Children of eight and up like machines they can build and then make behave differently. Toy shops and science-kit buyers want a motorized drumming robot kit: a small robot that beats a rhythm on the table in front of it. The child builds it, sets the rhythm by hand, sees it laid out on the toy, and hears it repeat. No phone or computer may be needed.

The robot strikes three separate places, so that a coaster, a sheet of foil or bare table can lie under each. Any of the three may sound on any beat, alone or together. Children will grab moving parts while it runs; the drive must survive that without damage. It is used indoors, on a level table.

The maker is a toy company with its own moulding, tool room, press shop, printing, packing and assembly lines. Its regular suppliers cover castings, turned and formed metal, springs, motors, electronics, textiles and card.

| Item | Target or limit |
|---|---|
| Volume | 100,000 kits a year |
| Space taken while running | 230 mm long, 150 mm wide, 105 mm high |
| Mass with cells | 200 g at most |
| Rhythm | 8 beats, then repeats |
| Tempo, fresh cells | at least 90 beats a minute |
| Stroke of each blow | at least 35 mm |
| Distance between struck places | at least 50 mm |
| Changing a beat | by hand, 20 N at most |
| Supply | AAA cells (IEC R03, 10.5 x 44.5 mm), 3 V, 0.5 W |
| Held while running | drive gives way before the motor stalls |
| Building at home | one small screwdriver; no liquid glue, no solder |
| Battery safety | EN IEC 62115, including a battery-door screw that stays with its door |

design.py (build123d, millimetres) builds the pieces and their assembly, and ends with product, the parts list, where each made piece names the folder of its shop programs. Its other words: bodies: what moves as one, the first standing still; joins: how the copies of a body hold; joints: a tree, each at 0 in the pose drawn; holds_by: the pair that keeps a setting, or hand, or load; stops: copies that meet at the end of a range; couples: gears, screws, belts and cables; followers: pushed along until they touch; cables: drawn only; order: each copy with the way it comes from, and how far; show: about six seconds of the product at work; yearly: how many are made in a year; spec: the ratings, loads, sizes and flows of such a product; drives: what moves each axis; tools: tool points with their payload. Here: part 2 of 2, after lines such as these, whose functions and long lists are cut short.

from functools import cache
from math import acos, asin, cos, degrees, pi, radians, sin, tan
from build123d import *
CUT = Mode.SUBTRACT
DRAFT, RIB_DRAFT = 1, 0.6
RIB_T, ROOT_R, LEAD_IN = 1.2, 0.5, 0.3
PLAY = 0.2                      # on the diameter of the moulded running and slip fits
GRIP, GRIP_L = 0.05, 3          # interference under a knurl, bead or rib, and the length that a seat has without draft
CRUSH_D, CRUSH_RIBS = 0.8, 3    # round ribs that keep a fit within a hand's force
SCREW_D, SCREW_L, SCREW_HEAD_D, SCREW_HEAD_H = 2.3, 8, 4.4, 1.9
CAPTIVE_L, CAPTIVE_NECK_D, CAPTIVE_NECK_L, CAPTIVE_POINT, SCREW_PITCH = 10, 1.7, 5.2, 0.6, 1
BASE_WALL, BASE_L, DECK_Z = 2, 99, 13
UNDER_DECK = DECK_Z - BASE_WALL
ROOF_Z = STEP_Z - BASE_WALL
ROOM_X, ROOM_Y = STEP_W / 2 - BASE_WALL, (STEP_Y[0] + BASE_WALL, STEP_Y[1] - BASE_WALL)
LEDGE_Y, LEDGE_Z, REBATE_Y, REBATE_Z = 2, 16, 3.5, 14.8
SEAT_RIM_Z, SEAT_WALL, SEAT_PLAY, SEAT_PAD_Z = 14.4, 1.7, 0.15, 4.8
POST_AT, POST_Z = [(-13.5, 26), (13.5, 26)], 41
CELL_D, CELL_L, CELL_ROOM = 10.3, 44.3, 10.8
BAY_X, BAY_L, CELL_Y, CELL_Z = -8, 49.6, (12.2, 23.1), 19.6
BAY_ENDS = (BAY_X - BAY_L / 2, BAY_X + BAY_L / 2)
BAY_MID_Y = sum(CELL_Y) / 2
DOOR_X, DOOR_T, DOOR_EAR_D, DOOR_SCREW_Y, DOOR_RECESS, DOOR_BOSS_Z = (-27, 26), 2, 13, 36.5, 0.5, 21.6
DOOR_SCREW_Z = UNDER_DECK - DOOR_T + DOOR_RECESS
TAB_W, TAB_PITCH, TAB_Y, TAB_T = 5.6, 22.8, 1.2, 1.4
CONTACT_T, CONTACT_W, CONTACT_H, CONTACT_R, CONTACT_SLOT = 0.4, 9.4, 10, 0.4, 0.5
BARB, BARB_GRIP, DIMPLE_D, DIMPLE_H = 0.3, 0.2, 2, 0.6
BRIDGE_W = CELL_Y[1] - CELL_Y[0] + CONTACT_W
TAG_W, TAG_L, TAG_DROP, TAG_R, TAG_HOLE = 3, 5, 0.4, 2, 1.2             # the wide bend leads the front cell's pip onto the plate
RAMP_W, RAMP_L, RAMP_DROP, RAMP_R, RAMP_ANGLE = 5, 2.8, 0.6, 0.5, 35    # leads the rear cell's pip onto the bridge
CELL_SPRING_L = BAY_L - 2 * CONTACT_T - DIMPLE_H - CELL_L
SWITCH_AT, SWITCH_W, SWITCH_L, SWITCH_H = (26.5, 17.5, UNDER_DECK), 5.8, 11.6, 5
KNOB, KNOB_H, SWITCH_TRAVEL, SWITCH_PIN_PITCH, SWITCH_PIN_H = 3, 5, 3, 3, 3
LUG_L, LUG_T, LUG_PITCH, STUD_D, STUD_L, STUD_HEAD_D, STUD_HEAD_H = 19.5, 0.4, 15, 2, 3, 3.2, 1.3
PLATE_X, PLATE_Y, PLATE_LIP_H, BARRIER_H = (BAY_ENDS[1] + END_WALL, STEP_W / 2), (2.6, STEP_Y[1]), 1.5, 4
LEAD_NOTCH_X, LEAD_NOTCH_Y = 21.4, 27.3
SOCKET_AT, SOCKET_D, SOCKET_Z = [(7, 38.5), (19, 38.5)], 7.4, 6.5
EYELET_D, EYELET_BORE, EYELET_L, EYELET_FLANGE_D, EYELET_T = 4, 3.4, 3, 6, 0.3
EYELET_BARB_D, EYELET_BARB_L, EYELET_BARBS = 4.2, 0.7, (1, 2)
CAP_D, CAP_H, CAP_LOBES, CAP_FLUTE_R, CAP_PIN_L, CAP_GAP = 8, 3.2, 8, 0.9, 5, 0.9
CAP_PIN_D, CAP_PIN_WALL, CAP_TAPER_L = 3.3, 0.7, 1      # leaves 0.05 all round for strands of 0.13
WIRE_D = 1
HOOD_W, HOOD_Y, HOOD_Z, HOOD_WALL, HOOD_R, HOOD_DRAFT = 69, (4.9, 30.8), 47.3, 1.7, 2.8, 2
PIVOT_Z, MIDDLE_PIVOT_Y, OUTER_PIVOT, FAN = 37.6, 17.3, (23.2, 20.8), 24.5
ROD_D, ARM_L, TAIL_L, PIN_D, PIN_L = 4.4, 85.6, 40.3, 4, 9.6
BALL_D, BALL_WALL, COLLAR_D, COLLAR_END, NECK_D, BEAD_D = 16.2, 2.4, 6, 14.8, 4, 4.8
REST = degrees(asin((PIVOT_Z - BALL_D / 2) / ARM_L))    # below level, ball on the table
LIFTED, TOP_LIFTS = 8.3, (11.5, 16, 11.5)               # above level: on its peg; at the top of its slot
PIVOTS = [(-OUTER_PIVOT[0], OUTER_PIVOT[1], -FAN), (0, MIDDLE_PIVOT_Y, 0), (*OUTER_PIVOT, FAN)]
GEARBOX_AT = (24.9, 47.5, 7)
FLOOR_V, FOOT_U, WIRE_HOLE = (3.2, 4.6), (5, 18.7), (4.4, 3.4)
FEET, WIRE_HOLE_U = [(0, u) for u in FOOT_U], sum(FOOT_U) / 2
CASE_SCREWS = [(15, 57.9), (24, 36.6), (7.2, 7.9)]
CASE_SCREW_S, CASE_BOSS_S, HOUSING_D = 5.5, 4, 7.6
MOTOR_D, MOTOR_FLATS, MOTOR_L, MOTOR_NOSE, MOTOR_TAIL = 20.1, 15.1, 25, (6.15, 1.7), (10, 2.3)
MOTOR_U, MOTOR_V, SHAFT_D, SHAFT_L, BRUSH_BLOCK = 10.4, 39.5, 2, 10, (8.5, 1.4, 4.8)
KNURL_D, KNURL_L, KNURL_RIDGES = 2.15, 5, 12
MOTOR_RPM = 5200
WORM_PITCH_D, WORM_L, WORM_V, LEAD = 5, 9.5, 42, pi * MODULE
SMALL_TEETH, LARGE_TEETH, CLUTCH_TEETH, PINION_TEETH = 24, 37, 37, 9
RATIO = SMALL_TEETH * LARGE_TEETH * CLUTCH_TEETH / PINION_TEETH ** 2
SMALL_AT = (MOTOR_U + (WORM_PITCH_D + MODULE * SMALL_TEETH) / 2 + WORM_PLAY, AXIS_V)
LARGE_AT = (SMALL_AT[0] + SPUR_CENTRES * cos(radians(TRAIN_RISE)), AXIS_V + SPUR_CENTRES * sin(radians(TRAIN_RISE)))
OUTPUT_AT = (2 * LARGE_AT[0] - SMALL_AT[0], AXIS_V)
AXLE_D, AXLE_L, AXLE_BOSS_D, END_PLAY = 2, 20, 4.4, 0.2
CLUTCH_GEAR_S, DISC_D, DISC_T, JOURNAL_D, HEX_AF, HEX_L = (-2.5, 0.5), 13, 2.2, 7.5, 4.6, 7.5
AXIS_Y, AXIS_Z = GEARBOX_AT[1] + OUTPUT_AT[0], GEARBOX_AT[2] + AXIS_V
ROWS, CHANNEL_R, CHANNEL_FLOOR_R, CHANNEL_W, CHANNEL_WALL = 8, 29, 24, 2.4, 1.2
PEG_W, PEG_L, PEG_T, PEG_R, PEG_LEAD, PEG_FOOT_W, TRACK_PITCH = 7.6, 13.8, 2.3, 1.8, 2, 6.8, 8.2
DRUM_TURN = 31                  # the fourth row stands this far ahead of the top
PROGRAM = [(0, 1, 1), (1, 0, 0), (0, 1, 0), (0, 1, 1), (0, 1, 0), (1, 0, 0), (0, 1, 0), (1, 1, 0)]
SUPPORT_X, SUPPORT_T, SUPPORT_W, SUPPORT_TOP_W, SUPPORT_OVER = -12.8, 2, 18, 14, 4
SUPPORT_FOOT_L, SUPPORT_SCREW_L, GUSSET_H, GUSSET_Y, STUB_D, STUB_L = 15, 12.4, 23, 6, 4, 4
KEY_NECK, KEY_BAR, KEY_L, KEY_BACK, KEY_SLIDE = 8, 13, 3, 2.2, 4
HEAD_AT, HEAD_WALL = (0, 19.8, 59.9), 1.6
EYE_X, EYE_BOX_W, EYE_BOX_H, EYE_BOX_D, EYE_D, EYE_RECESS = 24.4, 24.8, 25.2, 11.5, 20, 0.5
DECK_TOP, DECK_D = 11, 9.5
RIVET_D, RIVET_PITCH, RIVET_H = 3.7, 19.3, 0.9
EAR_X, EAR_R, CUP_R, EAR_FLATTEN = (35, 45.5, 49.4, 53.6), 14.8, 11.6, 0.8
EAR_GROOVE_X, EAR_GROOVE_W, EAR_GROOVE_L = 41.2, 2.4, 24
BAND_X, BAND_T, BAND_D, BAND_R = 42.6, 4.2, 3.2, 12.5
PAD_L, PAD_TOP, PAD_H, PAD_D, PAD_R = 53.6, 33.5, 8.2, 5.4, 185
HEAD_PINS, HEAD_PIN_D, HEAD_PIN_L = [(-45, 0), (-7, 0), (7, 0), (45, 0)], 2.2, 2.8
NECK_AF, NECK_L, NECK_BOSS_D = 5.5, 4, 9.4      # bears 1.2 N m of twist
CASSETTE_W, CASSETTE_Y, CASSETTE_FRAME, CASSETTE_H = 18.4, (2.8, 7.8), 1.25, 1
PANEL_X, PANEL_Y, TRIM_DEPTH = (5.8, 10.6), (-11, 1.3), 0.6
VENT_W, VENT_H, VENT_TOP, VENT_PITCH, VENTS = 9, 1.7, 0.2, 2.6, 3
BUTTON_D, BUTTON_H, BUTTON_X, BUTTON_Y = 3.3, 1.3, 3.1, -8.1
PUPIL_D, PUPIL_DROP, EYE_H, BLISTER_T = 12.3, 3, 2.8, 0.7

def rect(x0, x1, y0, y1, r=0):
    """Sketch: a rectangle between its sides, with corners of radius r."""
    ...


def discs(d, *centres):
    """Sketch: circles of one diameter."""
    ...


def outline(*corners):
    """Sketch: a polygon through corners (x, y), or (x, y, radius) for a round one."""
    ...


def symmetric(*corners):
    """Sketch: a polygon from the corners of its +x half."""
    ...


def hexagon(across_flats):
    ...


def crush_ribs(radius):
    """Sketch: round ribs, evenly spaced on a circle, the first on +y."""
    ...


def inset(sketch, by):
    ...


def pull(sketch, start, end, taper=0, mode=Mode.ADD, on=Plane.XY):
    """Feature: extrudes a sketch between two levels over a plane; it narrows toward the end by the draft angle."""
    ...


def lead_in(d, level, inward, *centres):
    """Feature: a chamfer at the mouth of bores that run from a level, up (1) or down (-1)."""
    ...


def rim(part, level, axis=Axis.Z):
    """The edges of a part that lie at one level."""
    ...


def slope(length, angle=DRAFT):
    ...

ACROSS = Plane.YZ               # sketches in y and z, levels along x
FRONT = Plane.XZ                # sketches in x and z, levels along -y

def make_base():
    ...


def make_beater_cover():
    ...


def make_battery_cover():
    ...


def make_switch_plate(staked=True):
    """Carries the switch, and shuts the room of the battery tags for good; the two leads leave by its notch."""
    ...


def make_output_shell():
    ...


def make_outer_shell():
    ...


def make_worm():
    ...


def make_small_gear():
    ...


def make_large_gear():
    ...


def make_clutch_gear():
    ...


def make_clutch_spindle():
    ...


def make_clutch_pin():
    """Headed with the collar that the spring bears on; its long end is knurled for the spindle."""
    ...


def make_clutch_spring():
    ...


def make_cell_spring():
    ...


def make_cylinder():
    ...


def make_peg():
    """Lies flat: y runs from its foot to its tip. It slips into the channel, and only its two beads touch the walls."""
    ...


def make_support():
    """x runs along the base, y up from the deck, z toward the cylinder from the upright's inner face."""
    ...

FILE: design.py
def make_beater():
    """The rod with its tail and cross pin; a neck and a bead at the front hold the ball."""
    r, collar, inside = ROD_D / 2, COLLAR_END - ARM_L, BALL_D / 2 - BALL_WALL - ARM_L
    with BuildPart() as beater:
        with BuildSketch():
            add(outline((0, TAIL_L), (r, TAIL_L, 0.4), (r, collar), (NECK_D / 2, collar), (NECK_D / 2, inside - 0.6),
                        (BEAD_D / 2, inside - 0.6), (BEAD_D / 2, inside - 2.4, 0.6), (0, inside - 2.4)))
        revolve(axis=Axis.Y)
        with BuildSketch():
            add(outline((-PIN_L / 2, 0), (PIN_L / 2, 0), (PIN_L / 2, PIN_D / 2, 0.4), (-PIN_L / 2, PIN_D / 2, 0.4)))
        revolve(axis=Axis.X)
    return beater.part


def make_ball_half():
    """Two alike close round the rod's neck; the ball is hollow"""
    r, hollow, lip = BALL_D / 2, BALL_D / 2 - BALL_WALL, 1.1
    with BuildPart() as half:
        with BuildSketch():
            Circle(r)
            add(outline((0, 0), (COLLAR_D / 2, 0), (COLLAR_D / 2, COLLAR_END, 0.5), (0, COLLAR_END)))
            Circle(hollow, mode=CUT)
            add(rect(-NECK_D / 2 - 0.02, NECK_D / 2 + 0.02, 0, ARM_L), mode=CUT)
            split(bisect_by=Plane.YZ)
        revolve(axis=-Axis.Y, revolution_arc=180)
        # A lip on one side enters the rebate on the other half's
        for side, mode, play in ((1, Mode.ADD, 0), (-1, CUT, 0.05)):
            with BuildSketch(mode=Mode.PRIVATE) as arc:
                Circle(hollow + lip + play)
                Circle(hollow - play * 10, mode=CUT)
                add(rect(side * (3 - play), side * r, -r, r), mode=Mode.INTERSECT)
            pull(arc.sketch, 0, -side * (1 + 2 * play), mode=mode)
    return half.part


def ear(inward=0):
    """Half of the +x ear cup, or of what lies so far inside it: a stepped barrel, flattened front to back."""
    x0, x1, x2, x3 = EAR_X
    r, cup = EAR_R - inward, CUP_R - inward
    with BuildPart() as barrel:
        with BuildSketch():
            if inward > 1:
                add(outline((x0 - 1, 0), (x0 - 1, r - 1.5), (x1, r), (x2 - inward + 0.3, r - 0.1), (x2 - inward + 0.7, cup + 0.2), (x3, cup - 1), (x3, 0)))
            else:
                add(outline((x0, 0), (x0, r - 1.3), (x1 - 5, r - 0.2, 20), (x1, r - 0.5), (x1 + 0.3, r + 0.1, 0.8), (x2, r + 0.1, 2.8), (x2 + 0.1, cup - 0.3),
                            (x2 + 0.6, cup + 0.2, 0.8), (x3, cup - 0.3, 2.2), (x3 + 0.3, 0)))
        revolve(axis=Axis.X, revolution_arc=180)
        scale(by=(1, 1, EAR_FLATTEN), about=(0, 0, 0))
        split(bisect_by=Plane((x3 + 0.05 - inward * EAR_FLATTEN, 0, 0), z_dir=(1, 0, slope(1))), keep=Keep.BOTTOM)
    return barrel.part


def pad_outline(inward=0):
    """Sketch: the curved pad in the middle of the headband."""
    with BuildSketch() as pad:
        with Locations((0, PAD_TOP - PAD_R)):
            Circle(PAD_R - inward)
            Circle(PAD_R - PAD_H + inward, mode=CUT)
        add(symmetric((PAD_L / 2 - inward - 1.2, PAD_TOP - 2 * PAD_H), (PAD_L / 2 - inward + 0.2, PAD_TOP + 1)), mode=Mode.INTERSECT)
    return pad.sketch


def neck_plane():
    """Across the hexagon peg under the head: levels run up its y."""
    return Plane((0, -EYE_BOX_H / 2, 0), x_dir=(1, 0, 0), z_dir=(0, 1, 0))


@cache
def head_half():
    """What front and back share: two eye boxes, the deck between them, ear cups, headband and half of the hexagon peg."""
    w, h, t = EYE_BOX_W / 2, EYE_BOX_H / 2, HEAD_WALL
    with BuildPart() as box:
        pull(rect(EYE_X - w, EYE_X + w, -h, h), 0, EYE_BOX_D, DRAFT)
        fillet([e for e in box.edges() if e.center().Z > 1], 0.4)
    with BuildPart() as deck:
        pull(rect(-EYE_X + w - 1, EYE_X - w + 1, -h, DECK_TOP), 0, DECK_D, DRAFT)
        fillet(deck.edges().group_by(Axis.Z)[-1].sort_by(Axis.Y)[-1], 1.2)
    with BuildPart() as band:
        end, top = PAD_L / 2 - 1.5, PAD_TOP - 3.9
        drop = slope(BAND_X - end, 8)
        pull(outline((BAND_X, EAR_R - 2), (BAND_X, top - drop, BAND_R), (end, top), (end, top - BAND_T), (BAND_X - BAND_T, top - BAND_T - drop + 0.8, BAND_R - BAND_T), (BAND_X - BAND_T, EAR_R - 2)),
             0, BAND_D, 2 * DRAFT)
        fillet(rim(band, BAND_D), 0.7)
    with BuildPart() as pad:
        pull(pad_outline(), 0, PAD_D, 2 * DRAFT)
        fillet([e for e in pad.edges() if e.center().Z > 1], 0.8)
    with BuildPart() as groove:
        pull(rect(EAR_GROOVE_X - EAR_GROOVE_W / 2, EAR_GROOVE_X + EAR_GROOVE_W / 2, -EAR_GROOVE_L / 2, EAR_GROOVE_L / 2, 1.1), 4, EAR_R, -2 * DRAFT)
        add(ear(0.9), mode=CUT)
    with BuildPart() as side:
        add(ear())
        add(groove.part, mode=CUT)
        add([box.part, band.part])
        add(ear(2.2), mode=CUT)
        pull(rect(EYE_X - w + t, EYE_X + w - t, -h + t, h - t), 0, EYE_BOX_D - t - 0.2, DRAFT, CUT)
    with BuildPart() as neck:
        pull(hexagon(NECK_AF), -NECK_L, t / 2, on=neck_plane())
        chamfer(rim(neck, -h - NECK_L, Axis.Y), LEAD_IN)
        pull(hexagon(NECK_AF + 2 * ROOT_R), ROOT_R / 2, -ROOT_R, 45, on=neck_plane())
        split(bisect_by=Plane.XY)
    with BuildPart() as half:
        add(side.part)
        mirror(about=Plane.YZ)
        add([deck.part, pad.part, neck.part])
        pull(rect(-EYE_X, EYE_X, -h + t, DECK_TOP - t), 0, DECK_D - t, DRAFT, CUT)
        pull(pad_outline(t), 0, PAD_D - t, 2 * DRAFT, CUT)
    return half.part


def head_posts(d):
    """Feature: posts from the inside of the shell to the seam."""
    for x, y in HEAD_PINS:
        pull(discs(d, (x, y)), 0, (EAR_R * EAR_FLATTEN - 1.3) if abs(x) > EAR_X[0] else DECK_D - 1.2, -RIB_DRAFT)


def make_head_front():
    eyes = [(-EYE_X, 0), (EYE_X, 0)]
    with BuildPart() as rivet:
        pull(discs(RIVET_D), 0, RIVET_H, 8)
        fillet(rim(rivet, RIVET_H), 0.5)
    with BuildPart() as button:
        pull(discs(BUTTON_D), 0, BUTTON_H, 5)
        fillet(rim(button, BUTTON_H), 0.6)
    with BuildPart() as head:
        add(head_half())
        # Eye recesses, each with four dummy rivets
        pull(discs(EYE_D + 1.2, *eyes), EYE_BOX_D, EYE_BOX_D - EYE_RECESS, 20, CUT)
        with Locations(*[(x, y, EYE_BOX_D) for x, y in eyes]):
            with GridLocations(RIVET_PITCH, RIVET_PITCH, 2, 2):
                add(rivet.part)
        # Cassette slot, two side panels, a louvre and two buttons
        frame = rect(-CASSETTE_W / 2, CASSETTE_W / 2, *CASSETTE_Y, 0.5)
        pull(frame, DECK_D, DECK_D + CASSETTE_H, 10)
        pull(inset(rect(-CASSETTE_W / 2, CASSETTE_W / 2, *CASSETTE_Y), CASSETTE_FRAME), DECK_D + CASSETTE_H, DECK_D, 10, CUT)
        for side in (-1, 1):
            pull(rect(side * PANEL_X[0], side * PANEL_X[1], *PANEL_Y, 0.4), DECK_D, DECK_D - TRIM_DEPTH, 15, CUT)
        for k in range(VENTS):
            y = VENT_TOP - k * VENT_PITCH
            pull(rect(-VENT_W / 2, VENT_W / 2, y - VENT_H / 2, y + VENT_H / 2, 0.6), DECK_D, DECK_D - TRIM_DEPTH, 15, CUT)
        with Locations((-BUTTON_X, BUTTON_Y, DECK_D), (BUTTON_X, BUTTON_Y, DECK_D)):
            add(button.part)
        # Sockets for the back's pins
        head_posts(HEAD_PIN_D + 2.2)
        pull(discs(HEAD_PIN_D + PLAY / 2, *HEAD_PINS), 0, GRIP_L, mode=CUT)
        pull(discs(HEAD_PIN_D + PLAY / 2, *HEAD_PINS), GRIP_L, DECK_D - 2, DRAFT, CUT)
        lead_in(HEAD_PIN_D + PLAY / 2, 0, 1, *HEAD_PINS)
    return head.part


def make_head_back():
    """Its outside repeats the front's shape without the trim"""
    with BuildPart() as pin:
        pull(discs(HEAD_PIN_D), 0, -HEAD_PIN_L)
        chamfer(rim(pin, -HEAD_PIN_L), 0.3)
    with BuildPart() as head:
        add(head_half())
        head_posts(HEAD_PIN_D + 1.2)
        with Locations(*HEAD_PINS):
            add(pin.part)
    return head.part


def make_wire_cap():
    """Its pin is a closed, springy tube that wedges the bared wires on the eyelet's bore wherever they lie; three ribs centre and hold it."""
    taper = CAP_TAPER_L - CAP_PIN_L
    with BuildPart() as cap:
        pull(discs(CAP_D), 0, CAP_H, DRAFT)
        fillet(rim(cap, CAP_H), 1.2)
        with PolarLocations(CAP_D / 2 + 0.4, CAP_LOBES):
            Cylinder(CAP_FLUTE_R, 4 * CAP_H, mode=CUT)
        pull(discs(CAP_PIN_D), 0, taper)
        pull(discs(CAP_PIN_D), taper, -CAP_PIN_L, 15)
        pull(crush_ribs(EYELET_BORE / 2 + GRIP - CRUSH_D / 2), 0, taper + LEAD_IN)
        pull(discs(CAP_PIN_D - 2 * CAP_PIN_WALL), -CAP_PIN_L, CAP_H / 4, RIB_DRAFT, CUT)
    return cap.part


def contact_edge(width):
    """The corners up the +x edge of a contact plate; the barb near its top bites into the slot."""
    x, y = width / 2, CONTACT_H / 2
    return [(x - BARB, -y, CONTACT_R), (x - BARB, y - GRIP_L + 0.1), (x, y - GRIP_L + 0.4), (x, y - GRIP_L / 3), (x - BARB, y, CONTACT_R)]


def dimples(*centres):
    """Feature: embossed pips, which meet a cell's plus pole or centre a spring."""
    foot = discs(DIMPLE_D + 2 * DIMPLE_H, *centres)
    pull(foot, CONTACT_T, CONTACT_T + DIMPLE_H, 45)
    pull(foot, 0, DIMPLE_H, 45, CUT)


def make_bridge_contact():
    """Under the rear cell's plus pole a tongue leans back into the wall, so that the pip slides up onto the plate."""
    t, x, angle = CONTACT_T, CELL_Y[1] - BAY_MID_Y, radians(RAMP_ANGLE)
    setback = slope(RAMP_R, RAMP_ANGLE / 2)
    knee, leg = -CONTACT_H / 2 - RAMP_DROP - setback, RAMP_L + setback
    tip = (knee - leg * cos(angle), -leg * sin(angle))
    with BuildPart() as bridge:
        pull(symmetric(*contact_edge(BRIDGE_W)), 0, t)
        tongue = outline((0, 0), (0, t), (knee - slope(t, RAMP_ANGLE / 2), t, RAMP_R + t), (tip[0] - t * sin(angle), tip[1] + t * cos(angle)), tip, (knee, 0, RAMP_R))
        pull(tongue, x - RAMP_W / 2, x + RAMP_W / 2, on=ACROSS)
        dimples(*[(y - BAY_MID_Y, 0) for y in CELL_Y])
    return bridge.part


def make_end_contact():
    """Its solder tag turns back through the notch in the bay's end wall."""
    t, knee = CONTACT_T, -CONTACT_H / 2 - TAG_DROP - TAG_R - CONTACT_T
    with BuildPart() as contact:
        pull(symmetric(*contact_edge(CONTACT_W)), 0, t)
        tag = outline((0, 0), (0, t), (knee, t, TAG_R + t), (knee, -TAG_L), (knee + t, -TAG_L), (knee + t, 0, TAG_R))
        pull(tag, -TAG_W / 2, TAG_W / 2, on=ACROSS)
        pull(discs(TAG_HOLE, (0, -TAG_L + TAG_W / 2)), -knee - 1, -knee + 1, mode=CUT, on=FRONT)
        dimples((0, 0))
    return contact.part


# Bought parts


def make_motor():
    """The shaft points up z from the front face; the brush block and its two tags face +y."""
    w, out, h = BRUSH_BLOCK
    with BuildPart() as motor:
        pull(discs(MOTOR_D), 0, -MOTOR_L)
        pull(rect(-MOTOR_D, MOTOR_D, -MOTOR_FLATS / 2, MOTOR_FLATS / 2), 0, -MOTOR_L, mode=Mode.INTERSECT)
        fillet(rim(motor, 0), 0.8)
        pull(discs(MOTOR_NOSE[0]), 0, MOTOR_NOSE[1])
        pull(discs(MOTOR_TAIL[0]), -MOTOR_L, -MOTOR_L - MOTOR_TAIL[1])
        pull(rect(-w / 2, w / 2, 0, MOTOR_FLATS / 2 + out), -MOTOR_L, -MOTOR_L + h)
        for side in (-1, 1):
            pull(rect(side * 3.4, side * 3.8, 0, MOTOR_FLATS / 2 + out + 1.6), -MOTOR_L + 1.5, -MOTOR_L + 3.5)
        pull(discs(SHAFT_D + 0.05), MOTOR_NOSE[1], -MOTOR_L - MOTOR_TAIL[1], mode=CUT)
    return motor.part


def make_motor_shaft():
    with BuildPart() as shaft:
        pull(discs(SHAFT_D), SHAFT_L, -MOTOR_L - MOTOR_TAIL[1] - 0.5)
        with BuildSketch(Plane.XY.offset(SHAFT_L - 1)):
            with PolarLocations(KNURL_D / 2 - 0.2, KNURL_RIDGES):
                RegularPolygon(0.2, 4)
        extrude(amount=-KNURL_L)
    return shaft.part


def make_axle():
    with BuildPart() as pin:
        pull(discs(AXLE_D), 0, AXLE_L)
        chamfer(pin.edges().filter_by(GeomType.CIRCLE), 0.2)
    return pin.part


def screw_with(*shank):
    """A cross-recessed pan head on a shank, given by its corners from the tip up."""
    head = SCREW_HEAD_D / 2
    with BuildPart() as screw:
        with BuildSketch(Plane.XZ):
            add(outline(*shank, (head, 0), (head, 1.1), (1.45, SCREW_HEAD_H), (0, SCREW_HEAD_H)))
        revolve()
        for turn in (0, 90):
            pull(rect(-1.2, 1.2, -0.3, 0.3), SCREW_HEAD_H, 0.8, 8, CUT, Plane(Rot(0, 0, turn)))
    return screw.part


def make_screw():
    r = SCREW_D / 2
    return screw_with((0, -SCREW_L), (0.25, -SCREW_L), (r, -SCREW_L + 0.8 * SCREW_D), (r, 0))


def make_captive_screw():
    r, neck = SCREW_D / 2, CAPTIVE_NECK_D / 2
    return screw_with((0, -CAPTIVE_L), (neck, -CAPTIVE_L), (r, CAPTIVE_POINT - CAPTIVE_L), (r, -CAPTIVE_NECK_L), (neck, -CAPTIVE_NECK_L), (neck, 0))


def make_cell():
    with BuildPart() as cell:
        pull(discs(CELL_D), 0, CELL_L - 1.2)
        chamfer(cell.edges().filter_by(GeomType.CIRCLE), 0.4)
        pull(discs(3.7), 0, CELL_L)
    return cell.part


def make_switch():
    """The knob's side is z = 0; three tags stand on the back."""
    with BuildPart() as switch:
        pull(rect(-SWITCH_W / 2, SWITCH_W / 2, -SWITCH_L / 2, SWITCH_L / 2), 0, SWITCH_H)
        pull(rect(-SWITCH_W / 2, SWITCH_W / 2, -LUG_L / 2, LUG_L / 2, 1), 0, LUG_T)
        pull(discs(STUD_D + PLAY, (0, -LUG_PITCH / 2), (0, LUG_PITCH / 2)), 0, LUG_T, mode=CUT)
        pull(rect(-KNOB / 2 - 0.1, KNOB / 2 + 0.1, -(KNOB + SWITCH_TRAVEL) / 2, (KNOB + SWITCH_TRAVEL) / 2), 0, 3, mode=CUT)
        for y in (-SWITCH_PIN_PITCH, 0, SWITCH_PIN_PITCH):
            pull(rect(-0.8, 0.8, y - 0.2, y + 0.2), SWITCH_H, SWITCH_H + SWITCH_PIN_H)
    return switch.part


def make_switch_knob():
    with BuildPart() as knob:
        pull(rect(-KNOB / 2, KNOB / 2, -KNOB / 2, KNOB / 2), -KNOB_H, 3)
    return knob.part


def make_eyelet():
    """Pressed in up to its flange; two barbs bite into the socket."""
    bore, r = EYELET_BORE / 2, EYELET_D / 2
    barbs = [corner for z in EYELET_BARBS for corner in ((r, z), (EYELET_BARB_D / 2, z), (r, z + EYELET_BARB_L))]
    with BuildPart() as eyelet:
        with BuildSketch(Plane.XZ):
            add(outline((bore, -EYELET_T, 0.25), (EYELET_FLANGE_D / 2, -EYELET_T), (EYELET_FLANGE_D / 2, 0), (r, 0), *barbs, (r - 0.1, EYELET_L), (bore, EYELET_L)))
        revolve()
    return eyelet.part


def make_eye_card():
    with BuildPart() as card:
        pull(discs(EYE_D - 2 * BLISTER_T), 0, EYE_H - 0.6)
    return card.part


def make_eye_blister():
    r = EYE_D / 2
    with BuildPart() as blister:
        with BuildSketch(Plane.XZ):
            add(outline((r - BLISTER_T, 0), (r, 0), (r, EYE_H, 0.6), (r - BLISTER_T, EYE_H)))
        revolve()
    return blister.part


def make_eye_pupil():
    with BuildPart() as pupil:
        pull(discs(PUPIL_D), EYE_H - 0.6, EYE_H)
        fillet(rim(pupil, EYE_H), 0.4)
    return pupil.part


# Places


def in_gearbox(u=0, v=0, s=0):
    return (GEARBOX_AT[0] + s, GEARBOX_AT[1] + u, GEARBOX_AT[2] + v)


def along_x(at):
    """A piece's z along +x, its x rearward and its y up."""
    return Plane(at, x_dir=(0, 1, 0), z_dir=(1, 0, 0)).location


def facing(at, way, x_dir):
    return Plane(at, x_dir=x_dir, z_dir=way).location


DOWN = Rot(180, 0, 0)
GEARBOX = along_x(in_gearbox())
CLUTCH = along_x(in_gearbox(*OUTPUT_AT)) * Rot(0, 0, 90 + DRUM_TURN)
DRUM = along_x((0, AXIS_Y, AXIS_Z)) * Rot(0, 0, 90 + DRUM_TURN)
PEGS = [(row, track) for row in range(ROWS) for track in range(3) if PROGRAM[row][track]]
BEATER_TILTS = (-LIFTED, REST, REST)
BEATERS = [Pos(x, y, PIVOT_Z) * Rot(0, 0, fan) * Rot(tilt, 0, 0) for (x, y, fan), tilt in zip(PIVOTS, BEATER_TILTS)]
HEAD = facing(HEAD_AT, (0, -1, 0), (1, 0, 0))
EYES = [HEAD * Pos(x, 0, EYE_BOX_D - EYE_RECESS) for x in (-EYE_X, EYE_X)]


def peg_place(row, track):
    return DRUM * Rot(0, 0, (3 - row) * 360 / ROWS) * Rot(-RIB_DRAFT, 0, 0) * facing((CHANNEL_FLOOR_R, 0, (track - 1) * TRACK_PITCH), (0, 1, 0), (0, 0, 1))


if __name__ == "__main__":
    beater, ball_half, peg, screw, axle = make_beater(), make_ball_half(), make_peg(), make_screw(), make_axle()
    cell, cell_spring, end_contact, eyelet, wire_cap = make_cell(), make_cell_spring(), make_end_contact(), make_eyelet(), make_wire_cap()
    eye_card, eye_blister, eye_pupil = make_eye_card(), make_eye_blister(), make_eye_pupil()
    first_cell = along_x((BAY_ENDS[0] + CONTACT_T, CELL_Y[0], CELL_Z))
    second_cell = facing((BAY_ENDS[1] - CONTACT_T, CELL_Y[1], CELL_Z), (-1, 0, 0), (0, 1, 0))
    assembly = Compound(children=[
        Location() * make_base(),  # Base-1
        GEARBOX * make_output_shell(),  # Output shell-1
        GEARBOX * make_outer_shell(),  # Outer shell-1
        Pos(in_gearbox(MOTOR_U, MOTOR_V)) * make_motor(),  # Motor-1
        Pos(in_gearbox(MOTOR_U, MOTOR_V)) * make_motor_shaft(),  # Motor shaft-1
        Pos(in_gearbox(MOTOR_U, WORM_V)) * Rot(0, 0, 90) * make_worm(),  # Worm-1
        *[along_x(in_gearbox(*at, -AXLE_L / 2)) * axle for at in (SMALL_AT, LARGE_AT)],  # Axle
        along_x(in_gearbox(*SMALL_AT)) * make_small_gear(),  # Small gear-1
        along_x(in_gearbox(*LARGE_AT)) * make_large_gear(),  # Large gear-1
        CLUTCH * make_clutch_spindle(),  # Clutch spindle-1
        CLUTCH * make_clutch_pin(),  # Clutch pin-1
        CLUTCH * make_clutch_gear(),  # Clutch gear-1
        CLUTCH * Pos(0, 0, CLUTCH_GEAR_S[1]) * make_clutch_spring(),  # Clutch spring-1
        DRUM * make_cylinder(),  # Cylinder-1
        *[peg_place(row, track) * peg for row, track in PEGS],  # Peg
        along_x((SUPPORT_X, AXIS_Y, DECK_Z)) * make_support(),  # Support-1
        *[place * beater for place in BEATERS],  # Beater
        *[place * Pos(0, -ARM_L, 0) * Rot(0, turn, 0) * ball_half for place in BEATERS for turn in (0, 180)],  # Ball half
        Location() * make_beater_cover(),  # Beater cover-1
        HEAD * make_head_front(),  # Head front-1
        HEAD * Rot(0, 180, 0) * make_head_back(),  # Head back-1
        *[place * eye_card for place in EYES],  # Eye card
        *[place * Pos(0, -PUPIL_DROP, 0) * eye_pupil for place in EYES],  # Eye pupil
        *[place * eye_blister for place in EYES],  # Eye blister
        Pos(BAY_X, 0, 0) * make_battery_cover(),  # Battery cover-1
        along_x((BAY_ENDS[0], BAY_MID_Y, CELL_Z)) * make_bridge_contact(),  # Bridge contact-1
        *[facing((BAY_ENDS[1], y, CELL_Z), (-1, 0, 0), (0, -1, 0)) * end_contact for y in CELL_Y],  # End contact
        *[place * cell_spring for place in (first_cell, second_cell)],  # Cell spring
        *[place * Pos(0, 0, CELL_SPRING_L) * cell for place in (first_cell, second_cell)],  # Cell
        Location() * make_switch_plate(),  # Switch plate-1
        Pos(SWITCH_AT) * make_switch(),  # Switch-1
        Pos(SWITCH_AT) * Pos(0, -SWITCH_TRAVEL / 2, 0) * make_switch_knob(),  # Switch knob-1
        *[Pos(x, y, SOCKET_Z) * eyelet for x, y in SOCKET_AT],  # Eyelet
        *[Pos(x, y, SOCKET_Z - EYELET_T - CAP_GAP) * DOWN * wire_cap for x, y in SOCKET_AT],  # Wire cap
        *[along_x(in_gearbox(u, v, CASE_SCREW_S)) * screw for u, v in CASE_SCREWS],  # Screw
        *[Pos(*in_gearbox(u)[:2], SEAT_PAD_Z) * DOWN * screw for u in FOOT_U],  # Screw
        Pos(SUPPORT_X - SUPPORT_SCREW_L, AXIS_Y, DECK_Z + SUPPORT_T) * screw,  # Screw
        *[Pos(x, y, POST_Z + HOOD_WALL) * screw for x, y in POST_AT],  # Screw
        Pos(BAY_X, DOOR_SCREW_Y, DOOR_SCREW_Z) * DOWN * make_captive_screw(),  # Captive screw-1
    ])

RED, BLACK, LIME, WHITE = "#d8141e plastic", "#17191a plastic", "#b5dc28 plastic", "#f2f0e8 plastic"


def made(name, material, finish, **flags):
    return {name: {"folder": name.lower().replace(" ", "_"), "material": material, "finish": finish, **flags}}


MOTOR_NAME = "130 DC motor 3 V 0.16 A, 5500 rpm free, with knurled shaft"
SWITCH_NAME = "slide switch SS-12F15 SPDT 0.5 A 50 V, with detent"
EYE_NAME = "googly eye 20 mm, self-adhesive"

SIDES = ("right", "middle", "left")
PEG_NAMES = [f"Peg-{k + 1}" for k in range(len(PEGS))]
X, Y, Z, BACK_X, BACK_Y, BACK_Z = (1, 0, 0), (0, 1, 0), (0, 0, 1), (-1, 0, 0), (0, -1, 0), (0, 0, -1)


def heading(place, direction):
    """A direction of a placed piece, in the product's frame."""
    return tuple((place * Pos(direction)).position - place.position)

def put(copies, direction, travel):
    return {"put": [copies] if isinstance(copies, str) else copies, "from": direction, "travel": travel}


def hinge(name, at, axis):
    return {"name": name, "type": "hinge", "on": "frame", "moves": name, "at": at, "axis": axis}


def beater_step(k):
    place, step = BEATERS[k], {"put": [f"@beater {k + 1}"]}
    if BEATER_TILTS[k] == REST:
        return {**step, "path": [(0, 0, 5), (0, -60, 10)]}
    return {**step, "turn": {"at": tuple(place.position), "axis": heading(place, BACK_X), "angle": 10}, "path": [(0, 0, 5), heading(place, (0, -60, 0))]}


def lead(colour, *points):
    return {"d": WIRE_D, "finish": colour + " plastic", "through": [["frame", at, along] for at, along in points]}


def motor_lead(colour, side, *onward):
    """From a motor tag, down behind the shelves and out through the foot of the gearbox."""
    hole, tag = WIRE_HOLE_U, MOTOR_U + MOTOR_FLATS / 2 + BRUSH_BLOCK[1] + 1.2
    return lead(colour, (in_gearbox(tag, MOTOR_V - MOTOR_L + 1.8, side * 3.6), BACK_Z), (in_gearbox(tag, 12.5, side * 3), BACK_Z),
                (in_gearbox(tag - 4.4, 8.3, side * 1.8), BACK_Y), (in_gearbox(hole, 4, side * 0.7), BACK_Z), (in_gearbox(hole, -1.5, side * 0.7), BACK_Z), *onward)


PINCH_Z = SOCKET_Z - EYELET_T - CAP_GAP / 2
LOOP_Z = 8.5                    # the switch's lead runs round the black socket, clear of the battery cover
(RED_X, SOCKET_Y), (BLACK_X, _) = SOCKET_AT
TAG_X, TAG_Z = BAY_ENDS[1] + TAG_L - TAG_W / 2, CELL_Z - CONTACT_H / 2 - TAG_DROP - TAG_R - CONTACT_T / 2
NOTCH_Y = (LEAD_NOTCH_Y + ROOM_Y[1]) / 2
SWITCH_X, SWITCH_Y, SWITCH_TAG_Z = *SWITCH_AT[:2], SWITCH_AT[2] + SWITCH_H + SWITCH_PIN_H - 0.7

product = {
    "name": "Motorized drumming robot kit",
    "yearly": 100000,
    "pieces": {
        **made("Base", "ABS", RED), **made("Switch plate", "ABS", RED, set=True), **made("Beater cover", "ABS", RED), **made("Cylinder", "ABS", RED),
        **made("Output shell", "ABS", BLACK), **made("Outer shell", "ABS", BLACK), **made("Support", "ABS", BLACK),
        **made("Battery cover", "ABS", BLACK), **made("Head front", "ABS", BLACK), **made("Head back", "ABS", BLACK),
        **made("Beater", "ABS", LIME), **made("Ball half", "ABS", LIME), **made("Peg", "ABS", LIME),
        **made("Worm", "acetal (POM)", WHITE), **made("Small gear", "PA6", WHITE), **made("Large gear", "acetal (POM)", WHITE),
        **made("Clutch gear", "PA6", WHITE), **made("Clutch spindle", "acetal (POM)", WHITE), **made("Clutch pin", "cold-heading steel C10C", "nickel"),
        **made("Clutch spring", "spring steel", "steel"), **made("Cell spring", "spring steel", "nickel"),
        **made("Bridge contact", "brass C260", "nickel"), **made("End contact", "brass C260", "nickel"), **made("Wire cap", "PP", WHITE),
        "Motor": {"bought": MOTOR_NAME, "material": "steel", "finish": "zinc steel", "grams": 16},
        "Motor shaft": {"bought": MOTOR_NAME, "material": "steel", "finish": "steel", "grams": 1},
        "Axle": {"bought": f"ISO2338 {AXLE_D}x{AXLE_L}"},
        "Screw": {"bought": f"TAPPING {SCREW_D}x{SCREW_L}"},
        "Captive screw": {"bought": f"captive pan-head screw for plastics {SCREW_D} x {CAPTIVE_L}, with reduced shank", "material": "steel", "finish": "zinc steel", "grams": 0.4,
                          "threads": [{"male": True, "d": SCREW_D, "pitch": -SCREW_PITCH, "from": (0, 0, -CAPTIVE_NECK_L), "to": (0, 0, -CAPTIVE_L)}]},
        "Cell": {"bought": "CELL AAA", "grams": 11.5},
        "Switch": {"bought": SWITCH_NAME, "material": "steel", "finish": "zinc steel", "grams": 0.7},
        "Switch knob": {"bought": SWITCH_NAME, "material": "PA6", "finish": BLACK, "grams": 0.1},
        "Eyelet": {"bought": "barbed press-in brass eyelet 4 x 3, flanged", "material": "brass", "finish": "brass", "grams": 0.14},
        "Eye card": {"bought": EYE_NAME, "material": "card", "finish": "#f4f4fa plastic", "grams": 0.2},
        "Eye pupil": {"bought": EYE_NAME, "material": "PVC", "finish": BLACK, "grams": 0.05},
        "Eye blister": {"bought": EYE_NAME, "material": "PET", "finish": "clear", "grams": 0.15},
    },
    "bodies": {
        "frame": ["Base-1"],
        "cylinder": ["Cylinder-1", "Clutch spindle-1", "Clutch pin-1", "Clutch gear-1", "Clutch spring-1", *PEG_NAMES],
        "large gear": ["Large gear-1"],
        "small gear": ["Small gear-1"],
        "rotor": ["Motor shaft-1", "Worm-1"],
        **{f"{side} beater": [f"Beater-{k + 1}", f"Ball half-{2 * k + 1}", f"Ball half-{2 * k + 2}"] for k, side in enumerate(SIDES)},
        "switch": ["Switch knob-1"],
    },
    # Pegs, head and wire caps are light presses on beads or ribs, which a hand pushes in and pulls out
    "joins": [
        ["Worm-1", "Motor shaft-1", "press"], ["Clutch pin-1", "Clutch spindle-1", "press"],
        ["Head back-1", "Head front-1", "glue"], ["Head front-1", "Beater cover-1", "press"], ["Head back-1", "Beater cover-1", "press"],
        *[[name, "Cylinder-1", "press"] for name in PEG_NAMES],
        *[[f"Ball half-{2 * k + 1}", f"Ball half-{2 * k + 2}", "glue"] for k in range(3)],
        *[[f"Ball half-{k + 1}", f"Beater-{k // 2 + 1}", "glue"] for k in range(6)],
        *[[f"Eye card-{k}", "Head front-1", "glue"] for k in (1, 2)],
        *[[f"Eyelet-{k}", "Base-1", "press"] for k in (1, 2)], *[[f"Wire cap-{k}", f"Eyelet-{k}", "press"] for k in (1, 2)],
        ["Switch plate-1", "Switch-1", "stake"], ["Switch plate-1", "Base-1", "glue"],
        ["Bridge contact-1", "Base-1", "press"], ["End contact-1", "Base-1", "press"], ["End contact-2", "Base-1", "press"],
        ["Cell spring-1", "Bridge contact-1", "solder"], ["Cell spring-2", "End contact-2", "solder"],
    ],
    "joints": [
        hinge("cylinder", (0, AXIS_Y, AXIS_Z), X),
        hinge("large gear", in_gearbox(*LARGE_AT), X),
        hinge("small gear", in_gearbox(*SMALL_AT), X),
        hinge("rotor", in_gearbox(MOTOR_U, MOTOR_V), Z),
        # A beater swings from the table to the top of its slot
        *[{**hinge(f"{side} beater", tuple(place.position), heading(place, BACK_X)), "range": [tilt - REST, tilt + top]}
          for side, place, tilt, top in zip(SIDES, BEATERS, BEATER_TILTS, TOP_LIFTS)],
        {"name": "switch", "type": "slide", "on": "frame", "moves": "switch", "at": SWITCH_AT, "axis": Y, "range": [0, SWITCH_TRAVEL], "holds_by": ["Switch-1", "Switch knob-1"]},
    ],
    "stops": [{"joint": "switch", "at": at, "between": ["Switch knob-1", "Switch-1"]} for at in (0, SWITCH_TRAVEL)],
    "couples": [
        {"follows": "small gear", "drive": "rotor", "ratio": 1 / SMALL_TEETH, "between": ["Small gear-1", "Worm-1"]},
        {"follows": "large gear", "drive": "small gear", "ratio": -PINION_TEETH / LARGE_TEETH, "between": ["Large gear-1", "Small gear-1"]},
        {"follows": "cylinder", "drive": "large gear", "ratio": -PINION_TEETH / CLUTCH_TEETH, "between": ["Clutch gear-1", "Large gear-1"]},
    ],
    "followers": [{"joint": f"{side} beater", "between": [f"Beater-{k + 1}", *[name for name, (_, track) in zip(PEG_NAMES, PEGS) if track == k]], "toward": -1} for k, side in enumerate(SIDES)],
    # 0.5 mN m x 406 x 35% is 71 mN m at the cylinder, where three beaters ask 7; the clutch slips before the motor stalls
    "drives": [{"joint": "rotor", "by": ["Motor-1", "Motor shaft-1"], "rated": 0.0005, "peak": 0.002, "speed": MOTOR_RPM * 6, "brake": False}],
    "tools": [{"on": f"Ball half-{2 * k + 1}", "at": tuple((place * Pos(0, -ARM_L, 0)).position), "payload_kg": 0} for k, place in enumerate(BEATERS)],
    # One rail: 3 V from two AAA cells in series, 0.08 A at work, 0.16 A on the slipping clutch and 0.5 A stalled, on 28 AWG leads.
    # Plus contact - switch - red socket - motor - black socket - minus contact. No driver, brake or sensor; the switch is the stop.
    # Contacts and switch are soldered and tried on the bench; the lead between them is over 40 long, and lies in a loop over the switch.
    "cables": [
        lead("red", ((TAG_X, CELL_Y[0], TAG_Z), Z), ((TAG_X + 0.5, SWITCH_Y + 1, ROOF_Z - 2.5), Y), ((SWITCH_X - 1, ROOM_Y[1] - 3, ROOF_Z - 2), X),
             ((ROOM_X - 1.5, SWITCH_Y + 1.5, ROOF_Z - 4), (0, -1, -0.4)), ((SWITCH_X + 0.6, SWITCH_Y - SWITCH_PIN_PITCH, SWITCH_TAG_Z), BACK_X)),
        lead("red", ((SWITCH_X - 0.6, SWITCH_Y, SWITCH_TAG_Z), BACK_X), ((LEAD_NOTCH_X - 0.4, CELL_Y[1], TAG_Z + 3.5), (0, 1, -0.7)), ((LEAD_NOTCH_X - 0.7, NOTCH_Y, UNDER_DECK), (0, 1, -1.2)),
             ((LEAD_NOTCH_X + 0.6, PLATE_Y[1] + 1.5, LOOP_Z - 0.7), (0.7, 1, 0)),
             ((BLACK_X + 5.5, SOCKET_Y, LOOP_Z), Y), ((BLACK_X, SOCKET_Y + 5.5, LOOP_Z), BACK_X), ((RED_X + 5, SOCKET_Y + 2.5, PINCH_Z), (-1, -0.5, 0)), ((RED_X + 2, SOCKET_Y + 1, PINCH_Z), (-1, -0.5, 0))),
        lead("black", ((TAG_X - 0.3, CELL_Y[1], TAG_Z + 0.6), (0, 1, 0.2)), ((LEAD_NOTCH_X - 1.9, NOTCH_Y, UNDER_DECK), (0, 1, -1.2)), ((BLACK_X, SOCKET_Y - 5, PINCH_Z + 0.1), (0, 1, -0.2)), ((BLACK_X, SOCKET_Y - 2.3, PINCH_Z), Y)),
        motor_lead("red", -1, (in_gearbox(11, -5, -5), (-1, -0.4, 0)), ((RED_X + 2, SOCKET_Y + 10, PINCH_Z - 1.5), (-0.4, -1, 0.2)), ((RED_X, SOCKET_Y + 2.3, PINCH_Z), BACK_Y)),
        motor_lead("black", 1, (in_gearbox(9, -5, -3), (-0.8, -0.6, 0)), ((BLACK_X, SOCKET_Y + 10, PINCH_Z - 2.5), (0, -1, 0.2)), ((BLACK_X, SOCKET_Y + 2.3, PINCH_Z), BACK_Y)),
    ],
    "order": [
        {"put": ["Base-1"]},
        {"group": "bridge", "steps": [{"put": ["Bridge contact-1"]}, put("Cell spring-1", X, 6)]}, put("@bridge", BACK_Z, 30),
        {"group": "minus contact", "steps": [{"put": ["End contact-2"]}, put("Cell spring-2", BACK_X, 6)]}, put("@minus contact", BACK_Z, 30),
        put("End contact-1", BACK_Z, 30),
        {"group": "switch plate", "steps": [{"put": ["Switch plate-1"]}, put(["Switch-1", "Switch knob-1"], Z, 10)]}, put("@switch plate", BACK_Z, 22),
        put(["Eyelet-1", "Eyelet-2"], BACK_Z, 15),
        {"group": "gearbox", "steps": [
            {"put": ["Output shell-1"]},
            {"group": "motor", "steps": [{"put": ["Motor-1", "Motor shaft-1"]}, put("Worm-1", Z, 12)]}, put("@motor", X, 25),
            {"group": "clutch", "steps": [{"put": ["Clutch pin-1"]}, put("Clutch spring-1", BACK_X, 18), put("Clutch gear-1", BACK_X, 14), put("Clutch spindle-1", BACK_X, 10)]},
            put("@clutch", X, 30),
            put(["Axle-1", "Axle-2"], X, 25), put("Small gear-1", X, 18), put("Large gear-1", X, 18),
            put("Outer shell-1", X, 18), put(["Screw-1", "Screw-2", "Screw-3"], X, 18)]},
        put("@gearbox", Z, 40), put(["Screw-4", "Screw-5"], BACK_Z, 15),
        put(["Wire cap-1", "Wire cap-2"], BACK_Z, 15),
        {"group": "peg cylinder", "steps": [{"put": ["Cylinder-1"]}, *[put(name, heading(peg_place(*at), Y), 8) for name, at in zip(PEG_NAMES, PEGS)]]},
        put("@peg cylinder", BACK_X, 45),
        {"put": ["Support-1"], "path": [(-KEY_SLIDE, 0, 0), (0, 0, 5), (-25, 0, 0)]}, put("Screw-6", Z, 60),
        *[step for k, place in enumerate(BEATERS) for step in (
            {"group": f"beater {k + 1}", "steps": [{"put": [f"Beater-{k + 1}"]}, put(f"Ball half-{2 * k + 1}", heading(place, Z), 12), put(f"Ball half-{2 * k + 2}", heading(place, BACK_Z), 12)]},
            beater_step(k))],
        put("Beater cover-1", Z, 30), put(["Screw-7", "Screw-8"], Z, 25),
        {"group": "head", "steps": [{"put": ["Head front-1"]}, put("Head back-1", Y, 10)]}, put("@head", Z, 20),
        *[put([f"Eye card-{k}", f"Eye pupil-{k}", f"Eye blister-{k}"], BACK_Y, 12) for k in (1, 2)],
        put("Cell-1", BACK_Z, 30), put("Cell-2", BACK_Z, 30),
        {"put": ["Battery cover-1"], "path": [(0, REBATE_Y - TAB_Y + 0.3, 0), (0, 0, -20)]}, put("Captive screw-1", BACK_Z, 20),
    ],
    "show": [{"move": {"rotor": 450 * RATIO}, "seconds": 450 * RATIO / (MOTOR_RPM * 6), "steady": True}, {"move": {"switch": SWITCH_TRAVEL}, "seconds": 0.3}],
    "spec": {"grams": 165, "volts": 3, "watts": 0.5},
}
